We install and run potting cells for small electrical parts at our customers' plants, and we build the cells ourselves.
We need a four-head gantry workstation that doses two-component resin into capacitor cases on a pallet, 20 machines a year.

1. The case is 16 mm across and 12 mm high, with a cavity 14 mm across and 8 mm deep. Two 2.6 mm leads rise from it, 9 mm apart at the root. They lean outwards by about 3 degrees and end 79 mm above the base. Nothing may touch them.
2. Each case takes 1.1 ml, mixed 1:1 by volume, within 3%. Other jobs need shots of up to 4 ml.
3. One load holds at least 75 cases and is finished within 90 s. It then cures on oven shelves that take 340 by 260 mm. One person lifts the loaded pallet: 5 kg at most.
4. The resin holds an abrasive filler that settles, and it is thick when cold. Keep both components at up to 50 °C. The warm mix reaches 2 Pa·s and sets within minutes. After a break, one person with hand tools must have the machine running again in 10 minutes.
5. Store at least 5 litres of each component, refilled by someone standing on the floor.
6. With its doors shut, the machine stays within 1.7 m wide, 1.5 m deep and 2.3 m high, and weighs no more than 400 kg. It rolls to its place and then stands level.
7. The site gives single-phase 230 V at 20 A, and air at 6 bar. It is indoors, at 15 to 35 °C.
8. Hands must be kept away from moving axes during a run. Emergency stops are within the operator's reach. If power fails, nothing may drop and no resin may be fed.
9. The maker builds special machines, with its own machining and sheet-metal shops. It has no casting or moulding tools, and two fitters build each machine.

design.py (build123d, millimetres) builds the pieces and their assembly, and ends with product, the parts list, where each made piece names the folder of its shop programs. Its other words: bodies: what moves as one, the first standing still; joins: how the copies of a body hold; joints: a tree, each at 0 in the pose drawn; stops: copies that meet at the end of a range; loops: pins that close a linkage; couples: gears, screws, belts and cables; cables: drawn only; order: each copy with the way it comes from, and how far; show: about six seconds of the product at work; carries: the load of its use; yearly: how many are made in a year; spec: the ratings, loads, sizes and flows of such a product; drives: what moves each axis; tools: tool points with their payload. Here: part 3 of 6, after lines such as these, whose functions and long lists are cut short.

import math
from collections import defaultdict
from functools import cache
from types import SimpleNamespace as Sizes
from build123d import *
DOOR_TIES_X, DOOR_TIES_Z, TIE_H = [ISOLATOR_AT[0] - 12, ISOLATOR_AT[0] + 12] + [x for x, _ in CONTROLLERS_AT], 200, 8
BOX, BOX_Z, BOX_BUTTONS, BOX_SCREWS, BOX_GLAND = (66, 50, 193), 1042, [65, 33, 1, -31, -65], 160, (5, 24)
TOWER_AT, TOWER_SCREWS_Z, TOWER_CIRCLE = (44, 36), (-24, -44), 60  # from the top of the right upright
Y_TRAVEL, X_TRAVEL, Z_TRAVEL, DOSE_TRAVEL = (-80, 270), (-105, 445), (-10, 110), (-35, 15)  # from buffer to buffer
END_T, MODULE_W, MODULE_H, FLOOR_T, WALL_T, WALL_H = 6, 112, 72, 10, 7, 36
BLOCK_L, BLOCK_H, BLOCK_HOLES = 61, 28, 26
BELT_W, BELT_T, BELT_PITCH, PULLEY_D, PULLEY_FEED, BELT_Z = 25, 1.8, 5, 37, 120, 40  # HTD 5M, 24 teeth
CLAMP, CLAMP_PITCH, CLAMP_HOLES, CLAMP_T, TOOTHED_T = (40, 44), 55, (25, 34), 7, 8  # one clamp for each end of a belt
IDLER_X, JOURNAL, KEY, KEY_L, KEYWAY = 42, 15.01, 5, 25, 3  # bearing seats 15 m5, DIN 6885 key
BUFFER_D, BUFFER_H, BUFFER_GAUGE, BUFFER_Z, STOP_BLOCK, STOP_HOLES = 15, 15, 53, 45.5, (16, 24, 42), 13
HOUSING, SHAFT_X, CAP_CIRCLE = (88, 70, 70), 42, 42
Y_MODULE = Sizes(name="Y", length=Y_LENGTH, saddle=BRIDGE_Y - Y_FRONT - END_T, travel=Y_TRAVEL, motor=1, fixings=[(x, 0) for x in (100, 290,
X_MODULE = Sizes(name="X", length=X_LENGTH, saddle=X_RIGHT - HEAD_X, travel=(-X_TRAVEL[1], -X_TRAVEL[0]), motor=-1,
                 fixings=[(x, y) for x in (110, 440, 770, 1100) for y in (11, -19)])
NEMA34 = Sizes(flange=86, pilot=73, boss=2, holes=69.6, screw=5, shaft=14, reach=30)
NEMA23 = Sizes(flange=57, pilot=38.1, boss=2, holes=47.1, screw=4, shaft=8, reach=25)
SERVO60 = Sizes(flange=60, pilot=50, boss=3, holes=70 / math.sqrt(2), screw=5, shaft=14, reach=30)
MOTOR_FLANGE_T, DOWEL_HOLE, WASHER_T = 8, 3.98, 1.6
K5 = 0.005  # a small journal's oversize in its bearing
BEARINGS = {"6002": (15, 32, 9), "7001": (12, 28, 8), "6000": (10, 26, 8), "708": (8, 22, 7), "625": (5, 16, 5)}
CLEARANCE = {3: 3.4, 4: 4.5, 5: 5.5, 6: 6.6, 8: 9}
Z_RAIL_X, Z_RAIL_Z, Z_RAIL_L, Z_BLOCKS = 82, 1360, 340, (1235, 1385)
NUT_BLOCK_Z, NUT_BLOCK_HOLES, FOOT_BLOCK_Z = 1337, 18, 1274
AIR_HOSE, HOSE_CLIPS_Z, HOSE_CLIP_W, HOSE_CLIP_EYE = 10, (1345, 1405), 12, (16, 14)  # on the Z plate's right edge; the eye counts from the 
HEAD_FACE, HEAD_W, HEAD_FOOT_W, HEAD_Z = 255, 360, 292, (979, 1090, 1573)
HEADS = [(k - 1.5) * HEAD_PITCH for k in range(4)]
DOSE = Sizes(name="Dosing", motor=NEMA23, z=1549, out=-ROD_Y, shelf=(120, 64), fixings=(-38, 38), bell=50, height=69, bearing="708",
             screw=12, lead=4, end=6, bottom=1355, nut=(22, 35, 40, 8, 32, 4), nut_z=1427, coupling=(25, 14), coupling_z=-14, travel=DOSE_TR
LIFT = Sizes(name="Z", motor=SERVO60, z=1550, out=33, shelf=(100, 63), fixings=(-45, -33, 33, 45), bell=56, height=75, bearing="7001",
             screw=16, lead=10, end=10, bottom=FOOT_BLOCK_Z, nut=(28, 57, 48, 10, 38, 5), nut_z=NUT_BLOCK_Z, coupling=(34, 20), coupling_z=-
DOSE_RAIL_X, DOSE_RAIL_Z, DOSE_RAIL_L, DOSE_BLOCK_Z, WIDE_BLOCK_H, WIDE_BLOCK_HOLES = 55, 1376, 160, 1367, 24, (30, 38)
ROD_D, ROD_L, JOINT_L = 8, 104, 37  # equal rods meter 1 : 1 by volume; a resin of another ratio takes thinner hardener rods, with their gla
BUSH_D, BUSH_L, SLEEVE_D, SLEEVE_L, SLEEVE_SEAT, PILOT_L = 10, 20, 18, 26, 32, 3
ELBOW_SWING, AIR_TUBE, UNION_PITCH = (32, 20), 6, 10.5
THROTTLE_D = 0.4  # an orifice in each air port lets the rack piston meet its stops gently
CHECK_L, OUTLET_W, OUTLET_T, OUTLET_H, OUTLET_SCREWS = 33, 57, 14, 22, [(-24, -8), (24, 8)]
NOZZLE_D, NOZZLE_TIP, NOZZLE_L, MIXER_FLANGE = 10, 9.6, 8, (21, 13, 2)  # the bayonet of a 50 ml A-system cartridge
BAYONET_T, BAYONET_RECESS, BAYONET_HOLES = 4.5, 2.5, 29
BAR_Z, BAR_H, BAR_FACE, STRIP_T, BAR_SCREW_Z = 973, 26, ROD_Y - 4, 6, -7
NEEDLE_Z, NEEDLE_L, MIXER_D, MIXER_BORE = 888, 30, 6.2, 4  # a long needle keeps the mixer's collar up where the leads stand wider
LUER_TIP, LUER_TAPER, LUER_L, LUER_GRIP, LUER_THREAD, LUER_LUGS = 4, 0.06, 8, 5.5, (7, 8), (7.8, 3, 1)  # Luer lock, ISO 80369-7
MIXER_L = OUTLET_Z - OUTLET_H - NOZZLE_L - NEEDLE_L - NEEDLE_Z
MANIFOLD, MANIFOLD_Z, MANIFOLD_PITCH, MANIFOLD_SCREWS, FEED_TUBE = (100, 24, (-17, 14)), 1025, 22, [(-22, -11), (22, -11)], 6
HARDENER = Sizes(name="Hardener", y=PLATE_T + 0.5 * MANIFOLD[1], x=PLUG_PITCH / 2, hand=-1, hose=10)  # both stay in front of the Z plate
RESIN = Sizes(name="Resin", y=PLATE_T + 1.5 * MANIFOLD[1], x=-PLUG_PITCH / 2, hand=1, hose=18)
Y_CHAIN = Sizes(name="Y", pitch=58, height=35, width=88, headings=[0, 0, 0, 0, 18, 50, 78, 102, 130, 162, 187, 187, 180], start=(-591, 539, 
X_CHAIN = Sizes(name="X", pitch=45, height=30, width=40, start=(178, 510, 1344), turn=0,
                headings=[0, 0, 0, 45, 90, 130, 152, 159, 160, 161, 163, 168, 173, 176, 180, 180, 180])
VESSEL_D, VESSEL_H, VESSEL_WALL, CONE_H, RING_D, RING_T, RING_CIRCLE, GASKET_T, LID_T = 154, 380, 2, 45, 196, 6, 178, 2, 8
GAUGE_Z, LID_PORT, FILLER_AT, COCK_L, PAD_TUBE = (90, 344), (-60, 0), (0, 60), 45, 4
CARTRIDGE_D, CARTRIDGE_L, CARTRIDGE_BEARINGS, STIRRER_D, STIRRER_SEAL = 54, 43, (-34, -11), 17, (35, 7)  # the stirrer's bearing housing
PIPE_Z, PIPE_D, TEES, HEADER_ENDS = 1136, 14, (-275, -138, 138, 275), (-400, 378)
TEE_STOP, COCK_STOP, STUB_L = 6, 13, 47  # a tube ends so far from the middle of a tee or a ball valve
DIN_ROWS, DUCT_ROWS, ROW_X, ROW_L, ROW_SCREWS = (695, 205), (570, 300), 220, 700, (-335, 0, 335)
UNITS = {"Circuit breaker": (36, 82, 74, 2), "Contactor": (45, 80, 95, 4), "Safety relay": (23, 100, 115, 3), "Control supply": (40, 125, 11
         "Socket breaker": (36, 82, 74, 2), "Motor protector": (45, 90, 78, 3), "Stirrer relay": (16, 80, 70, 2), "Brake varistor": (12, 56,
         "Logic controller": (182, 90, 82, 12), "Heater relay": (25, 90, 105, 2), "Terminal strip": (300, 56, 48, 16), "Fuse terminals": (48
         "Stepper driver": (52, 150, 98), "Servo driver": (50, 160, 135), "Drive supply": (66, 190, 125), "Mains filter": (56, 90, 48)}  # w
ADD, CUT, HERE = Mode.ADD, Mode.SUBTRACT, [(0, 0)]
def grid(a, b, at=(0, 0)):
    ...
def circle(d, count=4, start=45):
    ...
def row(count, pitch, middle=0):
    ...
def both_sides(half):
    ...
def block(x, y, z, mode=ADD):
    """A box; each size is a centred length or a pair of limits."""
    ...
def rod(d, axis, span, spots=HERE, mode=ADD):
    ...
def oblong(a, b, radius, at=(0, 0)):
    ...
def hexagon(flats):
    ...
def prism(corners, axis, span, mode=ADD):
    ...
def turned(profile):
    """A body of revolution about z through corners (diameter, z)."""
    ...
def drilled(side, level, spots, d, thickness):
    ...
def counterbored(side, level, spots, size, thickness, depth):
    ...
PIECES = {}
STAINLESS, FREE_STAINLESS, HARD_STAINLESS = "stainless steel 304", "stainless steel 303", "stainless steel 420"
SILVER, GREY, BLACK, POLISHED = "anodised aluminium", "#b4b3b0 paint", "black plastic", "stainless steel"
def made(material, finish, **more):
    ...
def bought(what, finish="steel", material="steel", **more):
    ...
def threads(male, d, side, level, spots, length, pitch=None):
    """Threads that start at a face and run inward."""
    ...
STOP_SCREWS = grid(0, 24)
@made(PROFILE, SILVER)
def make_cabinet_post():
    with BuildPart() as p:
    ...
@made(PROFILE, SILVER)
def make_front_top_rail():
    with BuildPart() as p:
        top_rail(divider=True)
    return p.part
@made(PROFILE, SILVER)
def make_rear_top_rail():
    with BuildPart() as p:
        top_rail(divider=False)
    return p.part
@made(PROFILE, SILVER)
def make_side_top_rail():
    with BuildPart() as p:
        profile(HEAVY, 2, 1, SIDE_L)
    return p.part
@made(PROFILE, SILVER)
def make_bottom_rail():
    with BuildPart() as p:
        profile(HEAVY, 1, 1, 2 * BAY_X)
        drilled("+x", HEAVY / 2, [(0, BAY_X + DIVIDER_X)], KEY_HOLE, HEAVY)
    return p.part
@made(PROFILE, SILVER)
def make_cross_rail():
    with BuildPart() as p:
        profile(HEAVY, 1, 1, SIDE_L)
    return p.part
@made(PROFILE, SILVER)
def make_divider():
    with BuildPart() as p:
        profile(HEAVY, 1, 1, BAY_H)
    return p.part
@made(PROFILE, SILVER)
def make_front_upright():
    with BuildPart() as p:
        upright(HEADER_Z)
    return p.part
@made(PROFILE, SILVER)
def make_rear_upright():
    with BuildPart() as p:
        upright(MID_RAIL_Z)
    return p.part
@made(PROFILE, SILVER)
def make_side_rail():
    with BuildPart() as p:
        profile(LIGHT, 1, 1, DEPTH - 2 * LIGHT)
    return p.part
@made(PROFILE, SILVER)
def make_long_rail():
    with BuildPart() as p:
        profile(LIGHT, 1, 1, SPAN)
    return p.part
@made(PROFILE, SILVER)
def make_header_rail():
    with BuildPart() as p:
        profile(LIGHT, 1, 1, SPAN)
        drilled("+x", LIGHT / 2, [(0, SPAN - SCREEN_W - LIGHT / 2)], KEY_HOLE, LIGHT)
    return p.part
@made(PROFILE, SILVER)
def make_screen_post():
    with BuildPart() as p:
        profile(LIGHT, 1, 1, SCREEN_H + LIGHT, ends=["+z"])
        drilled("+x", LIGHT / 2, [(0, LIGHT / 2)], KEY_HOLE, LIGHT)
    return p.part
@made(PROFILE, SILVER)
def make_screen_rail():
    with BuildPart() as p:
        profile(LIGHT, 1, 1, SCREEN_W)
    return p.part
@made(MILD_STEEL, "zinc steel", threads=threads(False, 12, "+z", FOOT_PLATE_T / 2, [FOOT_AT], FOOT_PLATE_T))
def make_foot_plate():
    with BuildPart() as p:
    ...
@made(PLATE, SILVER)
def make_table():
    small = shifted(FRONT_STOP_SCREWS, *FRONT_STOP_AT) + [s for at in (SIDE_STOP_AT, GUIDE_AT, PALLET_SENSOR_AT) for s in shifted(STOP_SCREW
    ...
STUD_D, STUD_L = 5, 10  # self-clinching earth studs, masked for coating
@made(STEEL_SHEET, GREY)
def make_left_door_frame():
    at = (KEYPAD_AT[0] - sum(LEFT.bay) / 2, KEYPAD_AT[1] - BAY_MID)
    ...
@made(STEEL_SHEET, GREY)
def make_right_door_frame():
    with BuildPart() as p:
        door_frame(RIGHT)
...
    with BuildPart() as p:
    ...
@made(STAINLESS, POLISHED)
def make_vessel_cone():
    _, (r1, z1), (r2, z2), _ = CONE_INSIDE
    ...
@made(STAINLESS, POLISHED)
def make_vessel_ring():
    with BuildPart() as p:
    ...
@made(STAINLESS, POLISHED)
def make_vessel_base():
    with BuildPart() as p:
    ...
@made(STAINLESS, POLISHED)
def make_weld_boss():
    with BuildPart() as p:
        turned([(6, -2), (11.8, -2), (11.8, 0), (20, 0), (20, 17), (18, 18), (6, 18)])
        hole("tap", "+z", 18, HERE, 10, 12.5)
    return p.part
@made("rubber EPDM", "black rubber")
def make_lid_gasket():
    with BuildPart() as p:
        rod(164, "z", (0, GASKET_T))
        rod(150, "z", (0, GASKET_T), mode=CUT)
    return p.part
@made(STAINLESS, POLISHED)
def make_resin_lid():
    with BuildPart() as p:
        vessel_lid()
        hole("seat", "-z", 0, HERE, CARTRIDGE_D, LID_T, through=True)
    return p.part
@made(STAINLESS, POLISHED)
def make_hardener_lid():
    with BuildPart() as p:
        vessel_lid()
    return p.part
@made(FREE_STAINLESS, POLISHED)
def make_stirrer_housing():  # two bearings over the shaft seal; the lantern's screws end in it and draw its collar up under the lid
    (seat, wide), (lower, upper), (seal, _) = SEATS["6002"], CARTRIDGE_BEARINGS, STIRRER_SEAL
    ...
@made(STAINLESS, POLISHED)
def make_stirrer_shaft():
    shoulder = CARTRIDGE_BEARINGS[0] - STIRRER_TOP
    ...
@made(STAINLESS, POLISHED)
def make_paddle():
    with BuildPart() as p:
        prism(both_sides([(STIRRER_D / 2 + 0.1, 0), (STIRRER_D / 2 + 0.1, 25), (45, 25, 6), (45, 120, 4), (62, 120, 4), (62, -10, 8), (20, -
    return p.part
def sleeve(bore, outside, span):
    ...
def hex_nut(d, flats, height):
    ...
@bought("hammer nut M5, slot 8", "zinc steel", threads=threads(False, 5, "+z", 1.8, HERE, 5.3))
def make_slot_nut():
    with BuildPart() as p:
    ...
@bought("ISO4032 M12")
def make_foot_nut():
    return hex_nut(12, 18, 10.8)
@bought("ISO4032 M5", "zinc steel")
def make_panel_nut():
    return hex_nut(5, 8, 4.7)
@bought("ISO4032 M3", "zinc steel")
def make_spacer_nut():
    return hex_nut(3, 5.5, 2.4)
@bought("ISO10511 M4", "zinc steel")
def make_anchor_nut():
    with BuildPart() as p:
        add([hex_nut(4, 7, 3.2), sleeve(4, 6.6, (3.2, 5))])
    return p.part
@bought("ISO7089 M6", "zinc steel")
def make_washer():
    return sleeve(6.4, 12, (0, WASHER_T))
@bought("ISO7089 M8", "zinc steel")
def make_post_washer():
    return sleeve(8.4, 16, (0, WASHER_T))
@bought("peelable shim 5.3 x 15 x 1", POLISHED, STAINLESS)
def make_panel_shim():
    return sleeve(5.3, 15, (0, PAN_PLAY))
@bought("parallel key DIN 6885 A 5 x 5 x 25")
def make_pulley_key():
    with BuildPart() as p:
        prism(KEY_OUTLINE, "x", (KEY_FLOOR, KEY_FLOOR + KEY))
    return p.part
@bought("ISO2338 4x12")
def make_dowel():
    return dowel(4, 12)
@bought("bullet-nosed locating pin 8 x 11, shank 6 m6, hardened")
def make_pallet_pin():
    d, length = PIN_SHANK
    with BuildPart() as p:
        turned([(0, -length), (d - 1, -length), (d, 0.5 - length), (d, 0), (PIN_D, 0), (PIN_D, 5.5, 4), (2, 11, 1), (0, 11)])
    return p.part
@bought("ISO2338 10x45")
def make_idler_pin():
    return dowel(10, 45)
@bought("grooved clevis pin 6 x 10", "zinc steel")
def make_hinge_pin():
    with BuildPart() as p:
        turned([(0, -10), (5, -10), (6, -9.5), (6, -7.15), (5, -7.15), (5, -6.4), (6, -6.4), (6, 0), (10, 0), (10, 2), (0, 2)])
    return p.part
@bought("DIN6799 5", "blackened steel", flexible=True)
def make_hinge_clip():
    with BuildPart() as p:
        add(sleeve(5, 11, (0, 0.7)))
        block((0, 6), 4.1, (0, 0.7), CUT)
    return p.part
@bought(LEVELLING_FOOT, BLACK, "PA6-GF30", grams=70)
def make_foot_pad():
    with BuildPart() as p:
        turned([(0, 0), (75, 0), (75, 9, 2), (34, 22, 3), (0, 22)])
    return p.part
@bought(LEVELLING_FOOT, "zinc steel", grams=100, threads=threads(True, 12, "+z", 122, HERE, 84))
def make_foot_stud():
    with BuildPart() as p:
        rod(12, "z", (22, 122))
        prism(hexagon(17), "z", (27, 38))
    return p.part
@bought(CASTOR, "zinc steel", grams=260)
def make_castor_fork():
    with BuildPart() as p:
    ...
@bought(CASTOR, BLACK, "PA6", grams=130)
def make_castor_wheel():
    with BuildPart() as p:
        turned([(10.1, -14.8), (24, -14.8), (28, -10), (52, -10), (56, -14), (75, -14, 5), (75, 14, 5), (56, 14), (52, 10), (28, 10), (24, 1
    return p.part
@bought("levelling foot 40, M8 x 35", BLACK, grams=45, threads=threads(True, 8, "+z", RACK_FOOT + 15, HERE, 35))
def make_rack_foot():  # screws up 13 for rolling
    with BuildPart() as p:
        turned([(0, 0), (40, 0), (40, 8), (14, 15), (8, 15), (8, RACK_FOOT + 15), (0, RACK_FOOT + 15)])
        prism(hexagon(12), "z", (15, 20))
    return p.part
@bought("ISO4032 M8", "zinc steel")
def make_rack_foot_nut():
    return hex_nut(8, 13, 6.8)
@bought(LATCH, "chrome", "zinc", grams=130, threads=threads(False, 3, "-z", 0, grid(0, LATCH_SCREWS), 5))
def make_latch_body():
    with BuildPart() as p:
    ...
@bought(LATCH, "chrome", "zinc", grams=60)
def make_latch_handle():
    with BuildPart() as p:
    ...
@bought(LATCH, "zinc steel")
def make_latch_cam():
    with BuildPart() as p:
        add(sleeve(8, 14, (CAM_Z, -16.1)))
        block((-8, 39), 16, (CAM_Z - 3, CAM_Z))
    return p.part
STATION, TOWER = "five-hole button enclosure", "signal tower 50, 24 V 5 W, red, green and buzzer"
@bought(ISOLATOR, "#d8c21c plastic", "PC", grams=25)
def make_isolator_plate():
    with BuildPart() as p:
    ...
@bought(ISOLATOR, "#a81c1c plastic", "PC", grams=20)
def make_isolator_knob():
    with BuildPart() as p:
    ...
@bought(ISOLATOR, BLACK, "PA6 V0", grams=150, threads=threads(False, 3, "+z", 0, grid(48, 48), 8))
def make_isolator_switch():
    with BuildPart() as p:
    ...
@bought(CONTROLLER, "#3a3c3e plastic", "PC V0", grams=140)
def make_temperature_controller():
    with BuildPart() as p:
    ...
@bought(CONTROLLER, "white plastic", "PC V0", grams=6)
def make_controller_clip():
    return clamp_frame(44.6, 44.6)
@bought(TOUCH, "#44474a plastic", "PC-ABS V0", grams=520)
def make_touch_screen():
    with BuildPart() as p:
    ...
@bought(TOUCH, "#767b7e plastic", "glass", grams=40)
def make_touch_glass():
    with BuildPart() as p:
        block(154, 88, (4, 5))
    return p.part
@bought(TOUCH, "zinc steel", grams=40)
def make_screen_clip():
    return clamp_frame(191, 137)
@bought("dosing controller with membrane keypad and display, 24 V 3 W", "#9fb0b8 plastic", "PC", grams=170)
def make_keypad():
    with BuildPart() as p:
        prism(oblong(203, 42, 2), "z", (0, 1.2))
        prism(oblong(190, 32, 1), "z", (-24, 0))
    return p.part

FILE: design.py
@bought(PIECES["Keypad"]["bought"], "#5d6640 plastic", "glass")
def make_keypad_display():
    with BuildPart() as p:
        block((-94, -29), 15, (1.2, 1.8))
    return p.part


@bought(PIECES["Keypad"]["bought"], "#2b5486 plastic", "PC", grams=5)
def make_keypad_keys():
    with BuildPart() as p:
        with Locations([(x, y, 2) for x in row(8, 14.5, 39) for y in row(2, 14.5)]):
            Box(11.5, 11.5, 1.6)
        for y in row(2, 14.5):
            block((-12, 90), (y - 0.5, y + 0.5), (1.2, 1.5))
        block((31, 32), 14, (1.2, 1.5))
    return p.part


BUTTON = dict(material="PC", grams=35, threads=threads(True, 22, "+z", 0, HERE, 12, pitch=1))


def push_button(front=((26, 0), (26, 7, 1), (21, 7), (21, 10, 1.5), (0, 10))):
    with BuildPart() as p:
        turned([(0, -36), (20, -36), (20, -12), (22, -12), (22, 0), *front])
    return p.part


@bought("push button 22, green, 24 V", "#0c8a66 plastic", **BUTTON)
def make_green_button():
    return push_button()


@bought("push button 22, red, 24 V", "#9c1c1c plastic", **BUTTON)
def make_red_button():
    return push_button()


@bought("push button 22, black, 24 V", BLACK, **BUTTON)
def make_black_button():
    return push_button()


@bought("push button 22, blue, 24 V", "#1c4c94 plastic", **BUTTON)
def make_blue_button():
    return push_button()


@bought("push button 22, yellow, 24 V", "#c8a014 plastic", **BUTTON)
def make_yellow_button():
    return push_button()


@bought("emergency stop button 22, two break contacts, 24 V", "#b82420 plastic", **BUTTON)
def make_stop_button():
    return push_button(((26, 0), (26, 7), (18, 7), (18, 14), (38, 14), (38, 23, 3), (20, 27), (0, 27)))


@bought("ring nut M22 x 1", BLACK, "PA6", threads=threads(False, 22, "-z", 0, HERE, 5, pitch=1))
def make_button_nut():
    return sleeve(22, 28, (0, 5))


@bought("programming socket M12, with plug", "#9a9a96 plastic", "PA6", grams=25, threads=threads(True, 12, "+z", 0, HERE, 10, pitch=1))
def make_data_socket():
    with BuildPart() as p:
        prism(oblong(15, 30, 3), "z", (0, 3))
        turned([(0, -14), (12, -14), (12, 3), (13, 3), (13, 18), (8, 26), (0, 26)])
    return p.part


@bought("ring nut M12 x 1", "brass", "brass", threads=threads(False, 12, "-z", 0, HERE, 3, pitch=1))
def make_socket_nut():
    return hex_nut(12, 14, 3)


BOX_LID_SCREWS = grid(BOX[0] - 12, BOX[2] - 12)


@bought(STATION, "#b9b8a6 plastic", "ABS", grams=170, threads=threads(False, 4, "+z", BOX[1] - 3, BOX_LID_SCREWS, 12))
def make_button_box():
    width, depth, height = BOX
    with BuildPart() as p:
        prism(oblong(width, height, 5), "z", (0, depth - 3))
        block(width - 6, height - 24, (3, depth), CUT)
        block(width - 24, height - 6, (3, depth), CUT)
        rod(4, "z", (depth - 15, depth), BOX_LID_SCREWS, CUT)
        drilled("+z", 3, grid(0, BOX_SCREWS), 5.5, 3)
        drilled("-y", -height / 2, [BOX_GLAND], 16.2, 3)
    return p.part


@bought(STATION, "#b9b8a6 plastic", "ABS", grams=40)
def make_button_box_lid():
    with BuildPart() as p:
        prism(oblong(BOX[0], BOX[2], 5), "z", (-3, 0))
        drilled("+z", 0, [(0, y) for y in BOX_BUTTONS], 22.3, 3)
        drilled("+z", 0, BOX_LID_SCREWS, 4.5, 3)
    return p.part


@bought("self-adhesive legend plate 12 x 26", "#d0a010 plastic", "ABS", grams=1)
def make_legend_plate():
    with BuildPart() as p:
        block(12, 26, (0, 0.8))
    return p.part


@bought("GLAND M16", BLACK, "PA6")
def make_cable_gland():
    with BuildPart() as p:
        turned([(0, -8), (16, -8), (16, 0), (15.2, 0), (15.2, 5.5), (21.2, 5.5), (21.2, 19), (15.2, 25), (0, 25)])
        prism(hexagon(19), "z", (0, 3.5))
        rod(9, "z", (-8, 25), mode=CUT)
    return p.part


@bought("gland lock nut M16 x 1.5", BLACK, "PA6", threads=threads(False, 16, "-z", 0, HERE, 5, pitch=1.5))
def make_gland_nut():
    return hex_nut(16, 22, 5)


@bought("socket strip 230 V 10 A, slim", "#70726c plastic", "PC V0", grams=120)
def make_socket_strip():
    with BuildPart() as p:
        prism(oblong(36, 190, 4), "z", (0, 14))
        for y in row(3, 45):
            prism(oblong(26, 34, 4, (0, y)), "z", (12, 14), CUT)
        counterbored("+z", 14, grid(0, 160, (0, -2)), 5, 14, 6)
    return p.part


@bought(TOWER, BLACK, "PC", grams=160)
def make_tower_base():
    with BuildPart() as p:
        turned([(16, 0), (70, 0), (70, 5), (40, 5), (22, 12), (22, 56), (50, 60, 3), (50, 95), (0, 95), (0, 40), (16, 40)])
        drilled("+z", 5, circle(TOWER_CIRCLE), 4.5, 5)
    return p.part


def tower_tier(height, ribs=0):
    with BuildPart() as p:
        grooves = [c for z in row(ribs, 8, height / 2) for c in ((50, z - 1), (48.6, z), (50, z + 1))]
        turned([(0, 0), (50, 0), *grooves, (50, height - 1), (48, height), (0, height)])
    return p.part


@bought(TOWER, "#0f8a3c plastic", "PC", grams=60)
def make_green_lamp():
    return tower_tier(52, 5)


@bought(TOWER, BLACK, "PC", grams=15)
def make_tower_ring():
    return tower_tier(12)


@bought(TOWER, "#c4161c plastic", "PC", grams=55)
def make_red_lamp():
    return tower_tier(42, 4)


@bought(TOWER, BLACK, "PC", grams=80)
def make_tower_buzzer():
    return tower_tier(68, 1)


# ---------------------------------------------------------------- bought switchgear

ROW_HOLES = [(x, 0) for x in ROW_SCREWS]


@bought("top-hat rail 35 x 7.5, EN 60715", "zinc steel")
def make_din_rail():
    with BuildPart() as p:
        prism(both_sides([(13.5, 0), (13.5, 6.5), (17.5, 6.5), (17.5, 7.5), (12.5, 7.5), (12.5, 1)]), "x", ROW_L)
        drilled("+z", 1, ROW_HOLES, 5, 1)
    return p.part


@bought("open wiring duct 40 x 60", "grey plastic", "PVC", grams=260)
def make_wiring_duct():
    with BuildPart() as p:
        prism(both_sides([(20, 0), (20, 60), (18.5, 60), (18.5, 2)]), "x", ROW_L)
        drilled("+z", 2, ROW_HOLES, 5, 2)
    return p.part


def rail_unit(width, height, depth, poles):
    """A unit that snaps on a top-hat rail, with a row of screw terminals above and below."""
    with BuildPart() as p:
        prism(both_sides([(0.1, 7.5), (17.6, 7.5), (17.6, 6.4), (17, 6.4), (17.6, 4), (height / 2, 4), (height / 2, depth - 16), (height / 2 - 16, depth - 16),
                          (height / 2 - 16, depth)])[1:-1], "x", width)
        rod(4, "z", (depth - 20, depth), [(x, y) for x in row(poles, width / poles) for y in row(2, height - 16)], CUT)
    return p.part

@bought("two-pole circuit breaker 230 V 10 A", "white plastic", "PA6 V0", grams=220)
def make_circuit_breaker():
    return rail_unit(*UNITS["Circuit breaker"])


@bought("two-pole circuit breaker 230 V 4 A with 30 mA residual-current trip (RCBO)", "white plastic", "PA6 V0", grams=240)
def make_socket_breaker():
    return rail_unit(*UNITS["Socket breaker"])


@bought("motor-protective circuit breaker 230 V, 0.25 to 0.4 A", "grey plastic", "PA6 V0", grams=260)
def make_motor_protector():
    return rail_unit(*UNITS["Motor protector"])


@bought("relay 230 V 8 A on its socket, coil 24 V with diode", "grey plastic", "PA6 V0", grams=70)
def make_stirrer_relay():
    return rail_unit(*UNITS["Stirrer relay"])


@bought("varistor terminal for a 24 V brake coil", "grey plastic", "PA6 V0", grams=25)
def make_brake_varistor():
    return rail_unit(*UNITS["Brake varistor"])


@bought("four fuse terminals 48 V, bridged, with fuses of 8, 6.3, 4 and 4 A", BLACK, "PA6 V0", grams=110)
def make_fuse_terminals():
    return rail_unit(*UNITS["Fuse terminals"])


@bought("contactor 25 A, coil 24 V", "grey plastic", "PA6 V0", grams=480)
def make_contactor():
    return rail_unit(*UNITS["Contactor"])


@bought("two-channel safety relay 24 V, two instant contacts, two delayed by 0.2 s, signal output", "#d8c21c plastic", "PA6 V0", grams=190)
def make_safety_relay():
    return rail_unit(*UNITS["Safety relay"])


@bought("power supply 230 V to 24 V 5 A", "aluminium", "aluminium", grams=600)
def make_control_supply():
    return rail_unit(*UNITS["Control supply"])


@bought("PLC 24 V, 24 inputs, 24 transistor outputs, five pulse axes", "dark grey plastic", "PC-ABS V0", grams=850)
def make_logic_controller():
    return rail_unit(*UNITS["Logic controller"])


@bought("solid-state relay 230 V 10 A with heat sink", BLACK, "aluminium", grams=240)
def make_heater_relay():
    return rail_unit(*UNITS["Heater relay"])


@bought("terminal strip, 2.5 mm2, 24 A", "grey plastic", "PA6 V0", grams=520)
def make_terminal_strip():
    return rail_unit(*UNITS["Terminal strip"])


def screwed_unit(width, height, depth):
    """A finned case with two mounting ears and a row of plug-in terminals on its front."""
    with BuildPart() as p:
        block(width, height, (0, depth))
        block(width, height + 24, (0, 2))
        block(12, height - 30, (depth, depth + 10))
        for z in row(4, depth / 6, depth / 2):
            block((width / 2 - 8, width / 2), height, (z - 3, z + 3), CUT)
        drilled("+z", 2, grid(0, height + 12), 5, 2)
    return p.part


@bought("closed-loop stepper driver 48 V 8 A peak", "black paint", "aluminium", grams=560)
def make_stepper_driver():
    return screwed_unit(*UNITS["Stepper driver"])


@bought("servo driver 230 V 400 W, 8.4 A peak, with built-in 40 W braking resistor", "dark grey plastic", "aluminium", grams=900)
def make_servo_driver():
    return screwed_unit(*UNITS["Servo driver"])


@bought("power supply 230 V to 48 V 16 A", "aluminium", "aluminium", grams=1700)
def make_drive_supply():
    return screwed_unit(*UNITS["Drive supply"])


@bought("mains filter 250 V 20 A", "zinc steel", grams=320)
def make_mains_filter():
    return screwed_unit(*UNITS["Mains filter"])


@bought("hex spacer M3 x 10, male and female", "brass", "brass", threads=threads(True, 3, "+z", 0, HERE, 5) + threads(False, 3, "+z", 10, HERE, 7))
def make_board_spacer():
    with BuildPart() as p:
        prism(hexagon(5.5), "z", (0, 10))
        rod(3, "z", (-5, 0))
        rod(3, "z", (3, 10), mode=CUT)
    return p.part


@bought("spacer sleeve 5.3 x 8 x 6", "blackened steel")
def make_bar_spacer():
    return sleeve(5.3, 8, (0, HEAD_Z[0] - BAR_Z))


@bought("serrated ring terminal M5, earth", "brass", "brass")
def make_earth_lug():
    with BuildPart() as p:
        add(sleeve(5.3, 12, (0, 1)))
        block((5.2, 16), 5, (0, 4))
    return p.part


@bought("cable tie on a self-adhesive mount 20 x 20", "#d8d8d0 plastic", "PA6", grams=2)
def make_cable_tie():
    with BuildPart() as p:
        block(20, 20, (0, 3))
        rod(12, "y", 5, [(0, TIE_H)])
        rod(9.2, "y", 5, [(0, TIE_H)], CUT)
    return p.part


@bought(f"STUD M{STUD_D}x{STUD_L}", "zinc steel")
def make_earth_stud():
    with BuildPart() as p:
        rod(STUD_D, "z", (0, STUD_L))
    return p.part


@bought("fan 120 x 25, 24 V 3 W, with guard", BLACK, "PBT-GF30", grams=160, threads=threads(False, 4, "-z", 0, grid(105, 105), 10))
def make_cabinet_fan():
    with BuildPart() as p:
        prism(oblong(120, 120, 6), "z", (0, 25))
        rod(114, "z", (0, 25), mode=CUT)
        rod(44, "z", (2, 25))
        with Locations([Location((0, 0, 23.5), a) for a in (0, 45, 90, 135)]):
            Box(116, 4, 3)
        rod(4, "z", (0, 10), grid(105, 105), CUT)
    return p.part


# ---------------------------------------------------------------- bought motion parts

GUIDE = "profile rail guide, size 15 (HG15)"


def guide_rail(length):
    with BuildPart() as p:
        prism(both_sides([(7.5, 0), (7.5, 5), (5.5, 7), (5.5, 9), (7.5, 11), (7.5, 15)]), "x", length)
        counterbored("+z", 15, [(x, 0) for x in rail_holes(length)], 4, 15, 6)
    return p.part


@bought(GUIDE)
def make_y_rail():
    return guide_rail(rail_of(Y_MODULE)[0])


@bought(GUIDE)
def make_x_rail():
    return guide_rail(rail_of(X_MODULE)[0])


@bought(GUIDE)
def make_z_rail():
    return guide_rail(Z_RAIL_L)


@bought(GUIDE)
def make_dosing_rail():
    return guide_rail(DOSE_RAIL_L)


def carriage(width, height, holes, screw, depth):
    with BuildPart() as p:
        block(BLOCK_L, 33, (4.3, height - 1))
        block(40, width, (4.3, height))
        prism(both_sides([(7.53, 0), (7.53, 5.02), (5.53, 7.02), (5.53, 8.98), (7.53, 10.98), (7.53, 15.03)]), "x", BLOCK_L, CUT)
        rod(screw, "z", (height - depth, height), grid(*holes), CUT)
    return p.part


@bought(GUIDE, grams=180, threads=threads(False, 4, "+z", BLOCK_H, grid(BLOCK_HOLES, BLOCK_HOLES), 6))
def make_rail_block():
    return carriage(34, BLOCK_H, (BLOCK_HOLES, BLOCK_HOLES), 4, 6)


@bought(GUIDE, grams=170, threads=threads(False, 5, "+z", WIDE_BLOCK_H, grid(*WIDE_BLOCK_HOLES), 9))
def make_flanged_block():
    return carriage(47, WIDE_BLOCK_H, WIDE_BLOCK_HOLES, 5, 9)


@bought("polyurethane buffer 15 x 15, 90 Shore A, with M4 x 10 stud", "black rubber", "rubber", grams=6, threads=threads(True, 4, "+z", 0, HERE, 10))
def make_end_buffer():
    with BuildPart() as p:
        turned([(0, -10), (4, -10), (4, 0), (BUFFER_D, 0), (BUFFER_D, BUFFER_H, 1), (0, BUFFER_H)])
    return p.part


@bought("photoelectric limit and home switch 24 V, background suppression, range 1 to 15", BLACK, "PBT-GF30", grams=20)
def make_limit_switch():
    with BuildPart() as p:
        prism([(-10, -5), (10, -5), (10, 6), (6, 10), (6, 26), (-6, 26), (-6, 10), (-10, 6)], "z", (0, 6))
        drilled("+z", 6, grid(12, 0), 3.4, 6)
    return p.part


def pulley(bore):
    half = [(PULLEY_D, 13.5), (42, 14), (42, 15), (bore, 15)]
    turned([(d, -z) for d, z in reversed(half)] + half)


@bought("toothed pulley HTD 5M, 24 teeth, 25 wide, bore 15 with keyway", "aluminium", "aluminium", threads=threads(False, 5, "+x", PULLEY_D / 2, HERE, 8.7))
def make_drive_pulley():
    with BuildPart() as p:
        pulley(15.02)
        block((0, KEY_FLOOR + KEY + 0.3), KEY + 0.02, 30, CUT)
        rod(5, "x", (0, 20), mode=CUT)
    return p.part


@bought("toothed clamp plate HTD 5M, for a 25 wide belt, 8 teeth", "aluminium", "aluminium")
def make_toothed_plate():
    with BuildPart() as p:
        block(*CLAMP, (0, TOOTHED_T))
        for x in row(CLAMP[0] // BELT_PITCH, BELT_PITCH):
            prism(oblong(3.2, 4.4, 1.5, (x, TOOTHED_T)), "y", CLAMP[1], CUT)
        drilled("+z", TOOTHED_T, grid(*CLAMP_HOLES), 5.5, TOOTHED_T)
    return p.part


IDLER = "toothed idler HTD 5M, 24 teeth, on sealed ball bearings"


@bought(IDLER, "aluminium", "aluminium", grams=75)
def make_idler_pulley():
    with BuildPart() as p:
        pulley(16.06)
    return p.part


@bought(IDLER, grams=30)
def make_idler_hub():
    with BuildPart() as p:
        half = [(16, 15.05), (19, 15.05), (19, 15.9), (10.02, 15.9)]
        turned([(d, -z) for d, z in reversed(half)] + half)
    return p.part


def belt(module):
    span = module.length + END_T + SHAFT_X - IDLER_X
    with BuildPart() as p:
        with BuildSketch(Plane.XZ), Locations((span / 2, 0)):
            SlotCenterToCenter(span, PULLEY_D + 2 * BELT_T)
            SlotCenterToCenter(span, PULLEY_D, mode=CUT)
        extrude(amount=BELT_W / 2, both=True)
    return p.part


@bought("toothed belt HTD 5M, 25 wide, steel cord, 1525 long", "black rubber", "rubber", grams=150)
def make_y_belt():
    return belt(Y_MODULE)


@bought("toothed belt HTD 5M, 25 wide, steel cord, 2415 long", "black rubber", "rubber", grams=250)
def make_x_belt():
    return belt(X_MODULE)


COUPLING, SMALL_COUPLING = "jaw coupling 34 x 44, clamp hubs, 12 N m", "jaw coupling 25 x 32, clamp hubs, 5 N m"


def coupling_hub(d, length, bore):
    with BuildPart() as p:
        add(sleeve(bore, d, (2, 2 + length)))
        block((0, d), 1, (2, 2 + length), CUT)
        rod(d / 8, "y", d / 2, [(d / 3, 2 + length / 2)])
    return p.part


@bought(COUPLING, "aluminium", "aluminium")
def make_coupling_hub():
    return coupling_hub(*LIFT.coupling, NEMA34.shaft)


@bought(COUPLING, "aluminium", "aluminium")
def make_z_screw_hub():
    return coupling_hub(*LIFT.coupling, LIFT.end)


@bought(COUPLING, "#b02a30 plastic", "PA6")
def make_coupling_spider():
    return sleeve(12, LIFT.coupling[0] - 1, 4)


@bought(SMALL_COUPLING, "aluminium", "aluminium")
def make_dosing_motor_hub():
    return coupling_hub(*DOSE.coupling, NEMA23.shaft)


@bought(SMALL_COUPLING, "aluminium", "aluminium")
def make_dosing_screw_hub():
    return coupling_hub(*DOSE.coupling, DOSE.end)


@bought(SMALL_COUPLING, BLACK, "PA6")
def make_dosing_spider():
    return sleeve(8, DOSE.coupling[0] - 1, 4)


def motor_case(motor, length):
    """Flange on z = 0, shaft toward -z; the corners are relieved for the screws, and the keyed socket faces +y."""
    w, notch = motor.flange / 2, motor.holes / 2 - motor.screw - 1
    with BuildPart() as p:
        prism(oblong(motor.flange, motor.flange, 4), "z", (0, MOTOR_FLANGE_T))
        for span, less in (((MOTOR_FLANGE_T, length - 19), 0), ((length - 19, length - 18), 0.6), ((length - 18, length), 0)):
            half = [(notch, w - less, 1), (notch, notch, 4), (w - less, notch, 1)]
            prism(both_sides(half + [(x, -y, r) for x, y, r in reversed(half)]), "z", span)
        rod(motor.pilot - 0.04, "z", (-motor.boss, 0))
        block(24, (w - 1, w + 8), (length - 16, length - 3))
        rod(motor.shaft + 0.06, "z", (-motor.boss, length - 20), mode=CUT)
        drilled("-z", 0, grid(motor.holes, motor.holes), CLEARANCE[motor.screw], MOTOR_FLANGE_T)
    return p.part


def motor_shaft(motor, length):
    with BuildPart() as p:
        turned([(0, -motor.reach), (motor.shaft - 1, -motor.reach), (motor.shaft, 0.5 - motor.reach), (motor.shaft, length - 20.05), (0, length - 20.05)])
    return p.part


MOTORS = {"Y": ("closed-loop stepper motor NEMA 34, 8.5 N m, 48 V 6 A, with encoder", 118),
          "X": ("closed-loop stepper motor NEMA 34, 4.5 N m, 48 V 5 A, with encoder", 78),
          "Z": ("servo motor 60, 230 V 400 W, 1.27 N m, with encoder and 1.3 N m brake", 160),
          "Dosing": ("closed-loop stepper motor NEMA 23, 2 N m, 48 V 3 A, with encoder", 96),
          "Stirrer": ("gear motor 230 V 40 W, 50:1, 30 rpm, 8 N m", 90)}


@bought(MOTORS["Y"][0], "black paint", grams=3600)
def make_y_motor():
    return motor_case(NEMA34, MOTORS["Y"][1])


@bought(MOTORS["Y"][0])
def make_y_motor_shaft():
    return motor_shaft(NEMA34, MOTORS["Y"][1])


@bought(MOTORS["X"][0], "black paint", grams=2100)
def make_x_motor():
    return motor_case(NEMA34, MOTORS["X"][1])


@bought(MOTORS["X"][0])
def make_x_motor_shaft():
    return motor_shaft(NEMA34, MOTORS["X"][1])


@bought(MOTORS["Z"][0], "black paint", grams=1600)
def make_z_motor():
    return motor_case(SERVO60, MOTORS["Z"][1])


@bought(MOTORS["Z"][0])
def make_z_motor_shaft():
    return motor_shaft(SERVO60, MOTORS["Z"][1])


@bought(MOTORS["Dosing"][0], "black paint", grams=1100)
def make_dosing_motor():
    return motor_case(NEMA23, MOTORS["Dosing"][1])


@bought(MOTORS["Dosing"][0])
def make_dosing_motor_shaft():
    return motor_shaft(NEMA23, MOTORS["Dosing"][1])


@bought(MOTORS["Stirrer"][0], "aluminium", "aluminium", grams=1200)
def make_stirrer_motor():
    return motor_case(NEMA34, MOTORS["Stirrer"][1])


@bought(MOTORS["Stirrer"][0])
def make_stirrer_motor_shaft():
    return motor_shaft(NEMA34, MOTORS["Stirrer"][1])


@bought(MOTORS["Stirrer"][0], "#4a4e54 paint", grams=2300)
def make_stirrer_motor_can():
    with BuildPart() as p:
        turned([(0, 0), (88, 0), (88, 140), (86, 141), (86, 167, 6), (0, 167)])
    return p.part


Z_SCREW, DOSE_SCREW = "ball screw 16 x 10 with flanged nut, ends machined", "ball screw 12 x 4 with flanged nut, ends machined"


def lock_level(drive):
    return 2 * BEARINGS[drive.bearing][2] + 3 - drive.height


def ball_screw(drive, journal=()):
    seat, low, top = BEARINGS[drive.bearing][0] + K5, drive.bottom - drive.z, drive.coupling_z - 3
    with BuildPart() as p:
        turned([*(journal or [(0, low)]), (drive.screw, low), (drive.screw, -drive.height), (seat, -drive.height), (seat, lock_level(drive) + 10),
                (drive.end, lock_level(drive) + 11), (drive.end, top), (0, top)])
    return p.part


def ball_nut(drive):
    body, length, flange, thick, screw_circle, screw = drive.nut
    with BuildPart() as p:
        turned([(drive.screw + 0.06, thick - length), (body - 0.04, thick - length), (body - 0.04, 0), (flange, 0), (flange, thick), (drive.screw + 0.06, thick)])
        block(flange, flange - 8, 200, Mode.INTERSECT)
        drilled("+z", thick, circle(screw_circle), CLEARANCE[screw], thick)
    return p.part


def lock_nut(d):
    with BuildPart() as p:
        add(hex_nut(d, d + 7, 6).moved(Pos(0, 0, 1)))
        add(sleeve(d, d + 4, (0, 1)))
    return p.part


def screw_buffer(drive):
    return sleeve(drive.screw - 0.5, drive.screw + 10, (drive.nut_z + drive.nut[3] + drive.travel[1] - drive.z, -drive.height - 0.5))


@bought(Z_SCREW, threads=threads(True, 12, "-z", lock_level(LIFT) - 2, HERE, 12, pitch=1))
def make_z_ball_screw():
    low = LIFT.bottom - LIFT.z
    return ball_screw(LIFT, [(0, low - 11), (9, low - 11), (10 + K5, low - 10.5), (10 + K5, low)])


@bought(Z_SCREW)
def make_z_ball_nut():
    return ball_nut(LIFT)


@bought("bearing lock nut M12 x 1", "blackened steel", threads=threads(False, 12, "-z", 0, HERE, 7, pitch=1))
def make_z_lock_nut():
    return lock_nut(12)


@bought("polyurethane stop sleeve 16 x 26", "black rubber", "rubber")
def make_z_buffer():
    return screw_buffer(LIFT)


@bought("polyurethane stop ring 16 x 26", "black rubber", "rubber")
def make_z_lower_buffer():
    return sleeve(LIFT.screw - 0.5, LIFT.screw + 10, (0.5, NUT_BLOCK_Z + LIFT.nut[3] - LIFT.nut[1] + Z_TRAVEL[0] - FOOT_BLOCK_Z))


@bought(DOSE_SCREW, threads=threads(True, 8, "-z", lock_level(DOSE) - 2, HERE, 12, pitch=1))
def make_dosing_ball_screw():
    return ball_screw(DOSE)


@bought(DOSE_SCREW)
def make_dosing_ball_nut():
    return ball_nut(DOSE)


@bought("bearing lock nut M8 x 1", "blackened steel", threads=threads(False, 8, "-z", 0, HERE, 7, pitch=1))
def make_dosing_lock_nut():
    return lock_nut(8)


@bought("polyurethane stop sleeve 12 x 22", "black rubber", "rubber")
def make_dosing_buffer():
    return screw_buffer(DOSE)


def chain_link(chain, anchor=False, studs=True):
    """Outer cheeks round the pin at the origin, inner cheeks round the next; an anchor has one rung, with screw holes."""
    pitch, h, w = chain.pitch, chain.height, chain.width / 2
    web = (h / 2 + 0.5, pitch - h / 2 - 0.5)
    with BuildPart() as p:
        for s in (1, -1):
            outer, inner = (s * (w - 3), s * w), (s * (w - 6.2), s * (w - 3.2))
            block(web, (s * (w - 6.2), s * w), h)
            block((0, web[0]), outer, h)
            rod(h, "y", outer)
            block((web[1], pitch), inner, h)
            rod(h, "y", inner, [(pitch, 0)])
            if studs:
                rod(10, "y", (s * (w - 4), s * w), [(pitch, 0)])
        for z in [(-h / 2, 3 - h / 2)] + [(h / 2 - 3, h / 2)] * (not anchor):
            block(web, 2 * w, z)
        rod(10.2, "y", 2 * w, mode=CUT)
        if not studs:
            rod(10, "y", 2 * w, [(pitch, 0)], CUT)
        if anchor:
            drilled("-z", -h / 2, anchor_screws(chain), 4.5, 3)
    return p.part


WIDE_CHAIN, NARROW_CHAIN = "cable chain 29 x 75, pitch 58", "cable chain 24 x 27, pitch 45"


@bought(WIDE_CHAIN, BLACK, "PA6-GF30")
def make_y_chain_link():
    return chain_link(Y_CHAIN)


@bought(WIDE_CHAIN, BLACK, "PA6-GF30")
def make_y_chain_anchor():
    return chain_link(Y_CHAIN, anchor=True)


@bought(NARROW_CHAIN, BLACK, "PA6-GF30")
def make_x_chain_link():
    return chain_link(X_CHAIN, studs=False)


@bought(NARROW_CHAIN, BLACK, "PA6-GF30")
def make_x_chain_anchor():
    return chain_link(X_CHAIN, anchor=True, studs=False)


@bought(NARROW_CHAIN, "#d0a010 plastic", "acetal (POM)")
def make_chain_pin():
    with BuildPart() as p:
        turned([(0, -6.2), (10, -6.2), (10, 0.1), (14, 0.1), (13, 1.5), (0, 1.5)])
    return p.part


# ---------------------------------------------------------------- bought fluid parts


@bought("floating joint M5", "blackened steel", grams=45, threads=threads(True, 5, "-z", 0, HERE, 8) + threads(False, 5, "-z", -JOINT_L, HERE, 10))
def make_floating_joint():
    with BuildPart() as p:
        turned([(0, 8), (5, 8), (5, 0), (10, 0), (10, -8), (24, -9, 3), (24, -28, 3), (10, -29), (0, -29)])
        prism(hexagon(10), "z", (-JOINT_L, -29))
        rod(5, "z", (-JOINT_L, 10 - JOINT_L), mode=CUT)
    return p.part


@bought("U-cup rod seal 8 x 14 x 5, EPDM", "black rubber", "rubber EPDM")
def make_rod_seal():  # at the free size of its lips
    return sleeve(ROD_D - 0.5, 14.5, (0, 5))


@bought("polymer guide bush 8 x 10 x 20, dry-running", "#3a3c3e plastic", "PPS-GF40")
def make_rod_bush():  # at its free size; its bore closes to E10 in the gland, ISO 3547
    return sleeve(ROD_D + 0.11, BUSH_D + 0.06, (0, BUSH_L))


@bought("cartridge relief valve M10, set to 12 bar, with EPDM seals", POLISHED, STAINLESS, threads=threads(True, 10, "+z", 0, HERE, 8))
def make_relief_valve():
    with BuildPart() as p:
        turned([(0, -25), (6, -25), (6.96, -24.5), (6.96, -17), (5.5, -17), (5.5, -8), (10, -8), (10, 0), (14, 0), (14, 2), (0, 2)])
        prism(hexagon(12), "z", (2, 18))
    return p.part


@bought("pressure shaft seal 17 x 35 x 7, 5 bar, EPDM", "black rubber", "rubber EPDM")
def make_stirrer_seal():  # at its free size
    return sleeve(STIRRER_D - 0.5, STIRRER_SEAL[0] + 0.3, (-STIRRER_SEAL[1], 0))


@bought("cartridge check valve 4 bore, 0.5 bar, M8 stud with seal", POLISHED, STAINLESS, threads=threads(True, 8, "+z", 8, HERE, 8))
def make_check_valve():
    with BuildPart() as p:
        turned([(0, 8), (8, 8), (8, 0), (12, 0), (12, -CHECK_L), (7.95, -CHECK_L), (7.95, -CHECK_L - 3), (0, -CHECK_L - 3)])
        for span in ((-12, -3), (-28, -17)):
            prism(hexagon(15), "z", span)
        rod(4, "z", (-CHECK_L - 3, 8), mode=CUT)
    return p.part


@bought("disposable static mixer, 4 bore, 24 elements, A-system bayonet, Luer-lock tip, 20 bar", "#a4a5a0 plastic", "PP", grams=4)
def make_static_mixer():
    (length, width, thick), (crest, root) = MIXER_FLANGE, LUER_THREAD
    top, tip, collar, tight = NOZZLE_L - BAYONET_RECESS + thick, -MIXER_L, 2.1 - MIXER_L, 0.05
    mouth = NOZZLE_TIP + (NOZZLE_D - NOZZLE_TIP) * top / NOZZLE_L - tight
    with BuildPart() as p:
        prism(oblong(length, width, 6), "z", (top - thick, top))
        rod(11, "z", (0, top), mode=CUT)
        turned([(mouth, top), (12.5, top), (12.5, -2), (MIXER_D, -7), (MIXER_D, tip + 11), (9.8, tip + 9), (9.8, collar), (root, collar), (root, tip + LUER_L),
                (LUER_TIP + LUER_L * LUER_TAPER, tip + LUER_L), (LUER_TIP, tip), (2, tip), (2, tip + 11), (MIXER_BORE, tip + 14), (MIXER_BORE, -5), (8.5, -0.5),
                (NOZZLE_TIP - tight, -0.5), (NOZZLE_TIP - tight, 0)])
        for s in (1, -1):
            block((s * crest / 2, s * (root / 2 + 0.2)), LUER_LUGS[1], (collar, tip + LUER_GRIP - LUER_LUGS[2]))
    return p.part


@bought("dispensing needle 14 G x 25, Luer-lock hub", POLISHED, STAINLESS)
def make_needle():  # z = 0 is the mixer's tip; its two lugs draw the cone tight and lock it
    (across, wide, thick), cone = LUER_LUGS, LUER_TIP - 0.03
    with BuildPart() as p:
        rod(across, "z", (LUER_GRIP - thick, LUER_GRIP))
        rod(5, "z", (0, LUER_GRIP), mode=CUT)
        block(across + 1, wide, (0, LUER_GRIP), Mode.INTERSECT)
        turned([(cone + LUER_GRIP * LUER_TAPER, LUER_GRIP), (6.4, LUER_GRIP), (6.4, -5), (2.1, -8), (2.1, -NEEDLE_L), (1.5, -NEEDLE_L), (1.5, -4), (cone - 2 * LUER_TAPER, -2)])
    return p.part


@bought("bleed plug M6 with bonded seal", POLISHED, STAINLESS, threads=threads(True, 6, "+z", 0, HERE, 7))
def make_bleed_plug():
    with BuildPart() as p:
        turned([(0, -7), (6, -7), (6, 0), (15, 0), (15, 1.5), (8, 1.5), (8, 10), (0, 10)])
        prism(hexagon(12), "z", (0, 7))
    return p.part


FITTING_SEAT, FITTING_L, ELBOW_L = 8, 17, 20  # a tube ends so far above a straight fitting's seal


def straight_fitting(thread, tube, bore, length):
    with BuildPart() as p:
        prism(hexagon(2 * thread - 3), "z", (0, 7))
        rod(thread, "z", (-thread, 0))
        rod(tube + 4, "z", (7, length))
        rod(bore, "z", (-thread, length), mode=CUT)
        rod(tube, "z", (FITTING_SEAT, length), mode=CUT)
    return p.part


@bought("compression fitting M8 for 6 x 4 tube, with seal", POLISHED, STAINLESS, threads=threads(True, 8, "+z", 0, HERE, 8))
def make_hose_fitting():
    return straight_fitting(8, FEED_TUBE, 4, FITTING_L)


@bought("push-in fitting M8 for 4 tube, with seal", POLISHED, STAINLESS, threads=threads(True, 8, "+z", 0, HERE, 8))
def make_lid_fitting():
    return straight_fitting(8, PAD_TUBE, 2.5, FITTING_L)


@bought("swaged hose end M10 for 18 x 12 hose, with seal", POLISHED, STAINLESS, threads=threads(True, 10, "+z", 0, HERE, 10))
def make_resin_hose_end():
    return straight_fitting(10, RESIN.hose, 6, 32)


@bought("swaged hose end M10 for 10 x 6 hose, with seal", POLISHED, STAINLESS, threads=threads(True, 10, "+z", 0, HERE, 10))
def make_hardener_hose_end():
    return straight_fitting(10, HARDENER.hose, 5, 26)


def inlet_elbow(feed):
    with BuildPart() as p:
        turned([(0, -8), (8, -8), (8, 0), (11, 0), (11, feed.y + 6), (0, feed.y + 6)])
        prism(hexagon(12), "z", (0, 7))
        rod(10, "y", (0, ELBOW_L), [(0, feed.y)])
        rod(4.5, "z", (-8, feed.y + 3), mode=CUT)
        rod(4, "y", (0, ELBOW_L), [(0, feed.y)], CUT)
        rod(FEED_TUBE, "y", (ELBOW_L - 9, ELBOW_L), [(0, feed.y)], CUT)
    return p.part


@bought("swivel elbow M8, 48 long, for 6 x 4 tube, with seal", POLISHED, STAINLESS, threads=threads(True, 8, "+z", 0, HERE, 8))
def make_resin_elbow():
    return inlet_elbow(RESIN)


@bought("swivel elbow M8, 24 long, for 6 x 4 tube, with seal", POLISHED, STAINLESS, threads=threads(True, 8, "+z", 0, HERE, 8))
def make_hardener_elbow():
    return inlet_elbow(HARDENER)


@bought(f"push-in restrictor elbow M5 for 6 tube, {THROTTLE_D} orifice, with seal", BLACK, "PBT-GF30", grams=5, threads=threads(True, 5, "+z", 0, HERE, 4))
def make_air_elbow():
    with BuildPart() as p:
        turned([(0, -4), (5, -4), (5, 0), (8, 0), (8, 13), (0, 13)])
        rod(10, "y", (-5, 13), [(0, 10)])
        rod(2.5, "z", (-2, 10), mode=CUT)
        rod(THROTTLE_D, "z", (-4, -2), mode=CUT)
        rod(6, "y", (-2, 13), [(0, 10)], CUT)
    return p.part


@bought("push-in Y plug connector for 6 tube", BLACK, "PBT-GF30")
def make_y_union():
    with BuildPart() as p:
        rod(11, "z", (0, 18))
        rod(11, "z", (-18, 0), grid(UNION_PITCH, 0))
        prism(both_sides([(9.5, -4), (9.5, 1), (4, 7)]), "y", 9)
        rod(AIR_TUBE, "z", (-2, 18), mode=CUT)
        rod(AIR_TUBE, "z", (-18, -0.5), grid(UNION_PITCH, 0), CUT)
        rod(3, "x", UNION_PITCH, [(0, -2.2)], CUT)
    return p.part


@bought("valve island, four 5/2 solenoid valves 24 V 1 W, spring return", "aluminium", "aluminium", grams=380)
def make_valve_island():
    with BuildPart() as p:
        block(66, 70, (0, 6))
        block(44, 70, (6, 22))
        for y in row(len(HEADS), ISLAND_PITCH):
            block((-22, 22), (y - 7.5, y + 7.5), (22, 48))
            rod(AIR_TUBE, "z", (40, 48), grid(ISLAND_PITCH, 0, (0, y)), CUT)
        rod(10, "y", (27, 35), [(8, 14)], CUT)
        drilled("+z", 6, grid(56, 0), 4.5, 6)
    return p.part


@bought("air manifold with filter, two regulators and pressure switch, 10 bar", "aluminium", "aluminium", grams=650)
def make_air_unit():
    with BuildPart() as p:
        block(84, (-38, 20), (0, 4))
        block(84, 40, (4, 36))
        rod(26, "z", (36, 58), grid(44, 0))
        for x, tube in zip(row(3, 27), (10, 8, AIR_TUBE)):  # push-in ports: valve island, supply, air header
            rod(tube, "y", (-20, -8), [(x, 24)], CUT)
        drilled("+z", 4, grid(60, 0, (0, -30)), 5.5, 4)
    return p.part


@bought("inductive sensor head M18 x 1, flush, 24 V, 2 mm on aluminium", "brass", "brass", grams=40, threads=threads(True, 18, "+z", 0, HERE, 24))
def make_pallet_probe():  # looks up through the tray, and sees a pallet only when it is seated
    with BuildPart() as p:
        turned([(0, 0), (17, 0), (18, -0.5), (18, -24), (8, -28), (0, -28)])
    return p.part


@bought("lock nut M18 x 1", "brass", "brass", threads=threads(False, 18, "-z", 0, HERE, 4))
def make_probe_nut():
    return hex_nut(18, 24, 4)


@bought("switching amplifier 24 V for an inductive sensor head", "#d8b814 plastic", "ABS", grams=90)
def make_pallet_sensor():
    with BuildPart() as p:
        prism(oblong(38, 42, 3), "z", (0, 56))
        counterbored("+z", 56, STOP_SCREWS, 5, 56, 24)
    return p.part


@bought("clamp-on heater jacket 154, 230 V 400 W, with thermocouple, thermostat and thermal fuse", POLISHED, STAINLESS, grams=650)
def make_heater_jacket():  # toggle latches draw two halves round the vessel
    with BuildPart() as p:
        add(sleeve(VESSEL_D, 168, (20, 260)))
        block((0, 100), 200, (0, 300), CUT)
        rod(26, "y", 200, [(0, GAUGE_Z[0])], CUT)
        rod(18, "x", (-108, -82), [(0, 160)])
    return p.part


GAUGE = "tubular level gauge 254 centres, with M10 banjo bolts and seals"


@bought(GAUGE, "#8f9cc0 plastic", "glass", grams=260)
def make_level_gauge():
    with BuildPart() as p:
        rod(16, "z", GAUGE_Z, [(0, -14)])
        rod(26, "y", (-26, 0), [(0, z) for z in GAUGE_Z])
        rod(10.1, "y", (-26, 0), [(0, z) for z in GAUGE_Z], CUT)
        rod(6, "z", GAUGE_Z, [(0, -14)], CUT)
    return p.part


@bought(GAUGE, POLISHED, STAINLESS, threads=threads(True, 10, "-z", -36, HERE, 14))
def make_banjo_bolt():
    with BuildPart() as p:
        prism(hexagon(17), "z", (0, 6))
        rod(10, "z", (-36, 0))
        rod(5, "z", (-36, -9), mode=CUT)
        rod(4, "y", 10, [(0, -12)], CUT)
    return p.part


@bought("filler plug M20 x 1.5 with relief valve, 1 bar", "brass", "brass", threads=threads(True, 20, "+z", 0, HERE, 8))
def make_filler_plug():
    with BuildPart() as p:
        rod(20, "z", (-8, 0))
        prism(hexagon(24), "z", (0, 8))
        rod(14, "z", (8, 28))
    return p.part


@bought("three-way outlet cock, M10 stud with seal, M10 outlet, self-sealing filling coupler", POLISHED, STAINLESS, grams=170,
        threads=threads(True, 10, "+z", 10, HERE, 10) + threads(False, 10, "-z", -COCK_L, HERE, 12))
def make_outlet_cock():
    with BuildPart() as p:
        turned([(0, 10), (10, 10), (10, 0), (18, 0), (18, -COCK_L), (0, -COCK_L)])
        prism(hexagon(24), "z", (-36, -10))
        rod(13, "y", (0, 30), [(0, -22)])
        rod(21, "y", (24, 50), [(0, -22)])
        block((0, 44), 10, (-22, -19))
        block((42, 44), 10, (-70, -19))
        rod(6, "z", (-COCK_L, 12), mode=CUT)
        rod(10, "z", (-COCK_L, 12 - COCK_L), mode=CUT)
    return p.part


# The air header pads both vessels with dry air. Its tubes run from the stop of one fitting to the stop of the next
TUBE_ENDS = [HEADER_ENDS[0] + COCK_STOP, *(x + s * TEE_STOP for x in TEES for s in (-1, 1)), HEADER_ENDS[1] - COCK_STOP]
HEADER_TUBES = list(zip(("Vent tube", "Tee tube", "Air header", "Tee tube", "Inlet tube"), TUBE_ENDS[::2], TUBE_ENDS[1::2]))


def header_tube(piece):
    return sleeve(PIPE_D - 4, PIPE_D, next((0, end - start) for name, start, end in HEADER_TUBES if name == piece))


@made(STAINLESS, POLISHED)
def make_air_header():
    return header_tube("Air header")


@made(STAINLESS, POLISHED)
def make_tee_tube():
    return header_tube("Tee tube")


@made(STAINLESS, POLISHED)
def make_vent_tube():
    return header_tube("Vent tube")


@made(STAINLESS, POLISHED)
def make_inlet_tube():
    return header_tube("Inlet tube")


@made(STAINLESS, POLISHED)
def make_header_stub():
    return sleeve(PIPE_D - 4, PIPE_D, (0, STUB_L))


@bought("reducing union, compression end for 14 tube, push-in end for 6 tube", POLISHED, STAINLESS)
def make_tube_reducer():  # z = 0 is the stop of the large tube
    with BuildPart() as p:
        prism(hexagon(19), "z", (-14, 4))
        rod(12, "z", (4, 20))
        rod(PIPE_D, "z", (-14, 0), mode=CUT)
        rod(4, "z", (0, 20), mode=CUT)
        rod(AIR_TUBE, "z", (FITTING_SEAT, 20), mode=CUT)
    return p.part


BALL_VALVE = "ball valve for 14 tube, compression ends"


@bought(BALL_VALVE, POLISHED, STAINLESS, grams=160)
def make_ball_valve():
    with BuildPart() as p:
        rod(29, "x", 26)
        prism(hexagon(22), "x", 50)
        rod(12, "y", (-21.9, 0))
        rod(PIPE_D - 4, "x", 2 * COCK_STOP, mode=CUT)
        Sphere(9.05, mode=CUT)
        rod(7.05, "y", (-22, 0), mode=CUT)
        for span in ((COCK_STOP, 25), (-COCK_STOP, -25)):
            rod(PIPE_D, "x", span, mode=CUT)
    return p.part


@bought(BALL_VALVE, "#1c3c8c plastic", grams=30)
def make_valve_lever():
    with BuildPart() as p:
        prism(both_sides([(6, 8, 3), (6, -26), (8, -28), (8, -96, 5)]), "y", (-27, -22))
        rod(7, "y", (-22, 0))
        Sphere(9)
        rod(10, "z", 20, mode=CUT)
    return p.part


@bought("sintered exhaust silencer, 14 tube stem", POLISHED, STAINLESS)
def make_vent_silencer():
    with BuildPart() as p:
        rod(PIPE_D, "x", (-48, -COCK_STOP))
        prism(hexagon(19), "x", (-35, -28))
        rod(PIPE_D - 4, "x", (-45, -COCK_STOP), mode=CUT)
    return p.part


@bought("compression tee for 14 tube, self-sealing quick coupler for 4 tube", POLISHED, STAINLESS, grams=80)
def make_header_tee():
    with BuildPart() as p:
        rod(21, "x", 36)
        turned([(0, 0), (16, 0), (16, -40), (11, -44), (11, -62), (7, -64), (7, -78), (0, -78)])
        prism(hexagon(18), "z", (-34, -22))
        rod(PIPE_D - 4, "x", 2 * TEE_STOP, mode=CUT)
        for span in ((TEE_STOP, 18), (-TEE_STOP, -18)):
            rod(PIPE_D, "x", span, mode=CUT)
        rod(2.5, "z", (-78, 0), mode=CUT)
        rod(PAD_TUBE, "z", (-78, -68), mode=CUT)
    return p.part


@bought("pipe clip 14", BLACK, "PP")
def make_pipe_clip():
    with BuildPart() as p:
        block(14, (-12, 12), (0, 28))
        block(14, (12, 28), (0, 4))
        rod(PIPE_D, "x", 14, [(0, 17)], CUT)
        block(14, 2, (17, 28), CUT)
        drilled("+z", 4, [(0, 20)], 5.5, 4)
    return p.part


@bought("screw-on hose clip 10", BLACK, "PP")
def make_hose_clip():
    y, z = HOSE_CLIP_EYE
    with BuildPart() as p:
        prism([(-6, 0), (y - 8, 0), (y + 8, z - 8), (y + 8, z + 8), (y - 8, z + 8), (y - 8, 4), (-6, 4)], "x", HOSE_CLIP_W)
        rod(AIR_HOSE, "x", HOSE_CLIP_W, [HOSE_CLIP_EYE], CUT)
        block(HOSE_CLIP_W, (y - 1, y + 1), (z, z + 8), CUT)
        drilled("+z", 4, HERE, CLEARANCE[4], 4)
    return p.part


@bought("capacitor case with two leads, to be potted", "#5c1a1a plastic", "PBT-GF30", grams=6, prop=True)
def make_workpiece():
    with BuildPart() as p:
        turned([(0, 0), (16, 0), (16, 12), (14, 12), (14, 4), (0, 4)])
        with Locations(Location((4.5, 0, 3), (3, 3, 0)), Location((-4.5, 0, 3), (-2, -3, 0))):
            Cylinder(1.3, 76, align=(Align.CENTER, Align.CENTER, Align.MIN))
    return p.part


@bought("paper purge cup", "#dcdad0 plastic", "card", grams=6, prop=True)
def make_purge_cup():
    with BuildPart() as p:
        turned([(0, 0), (48, 0), (64, 68), (62, 68), (46.4, 1), (0, 1)])
    return p.part


@bought("parts bin 200 x 130 x 72", "#5578d8 plastic", "PP", grams=160, prop=True)
def make_parts_bin():
    with BuildPart() as p:
        prism(oblong(192, 122, 8), "z", (0, 72))
        prism(oblong(200, 130, 10), "z", (60, 72))
        prism(oblong(188, 118, 6), "z", (2, 72), CUT)
    return p.part


# ---------------------------------------------------------------- fitting: places, bodies, joints and order

PLACES, BODIES = defaultdict(list), defaultdict(list, frame=[])
ORDER, JOINS, JOINTS, STOPS, COUPLES, LOOPS, DRIVES = [], [], [], [], [], [], []
LUGS = {}  # the earth lug of each bonded copy
ZERO = Location()
WET, AIR = "EPDM", "NBR"  # seals in resin and amine hardener, and in oiled air
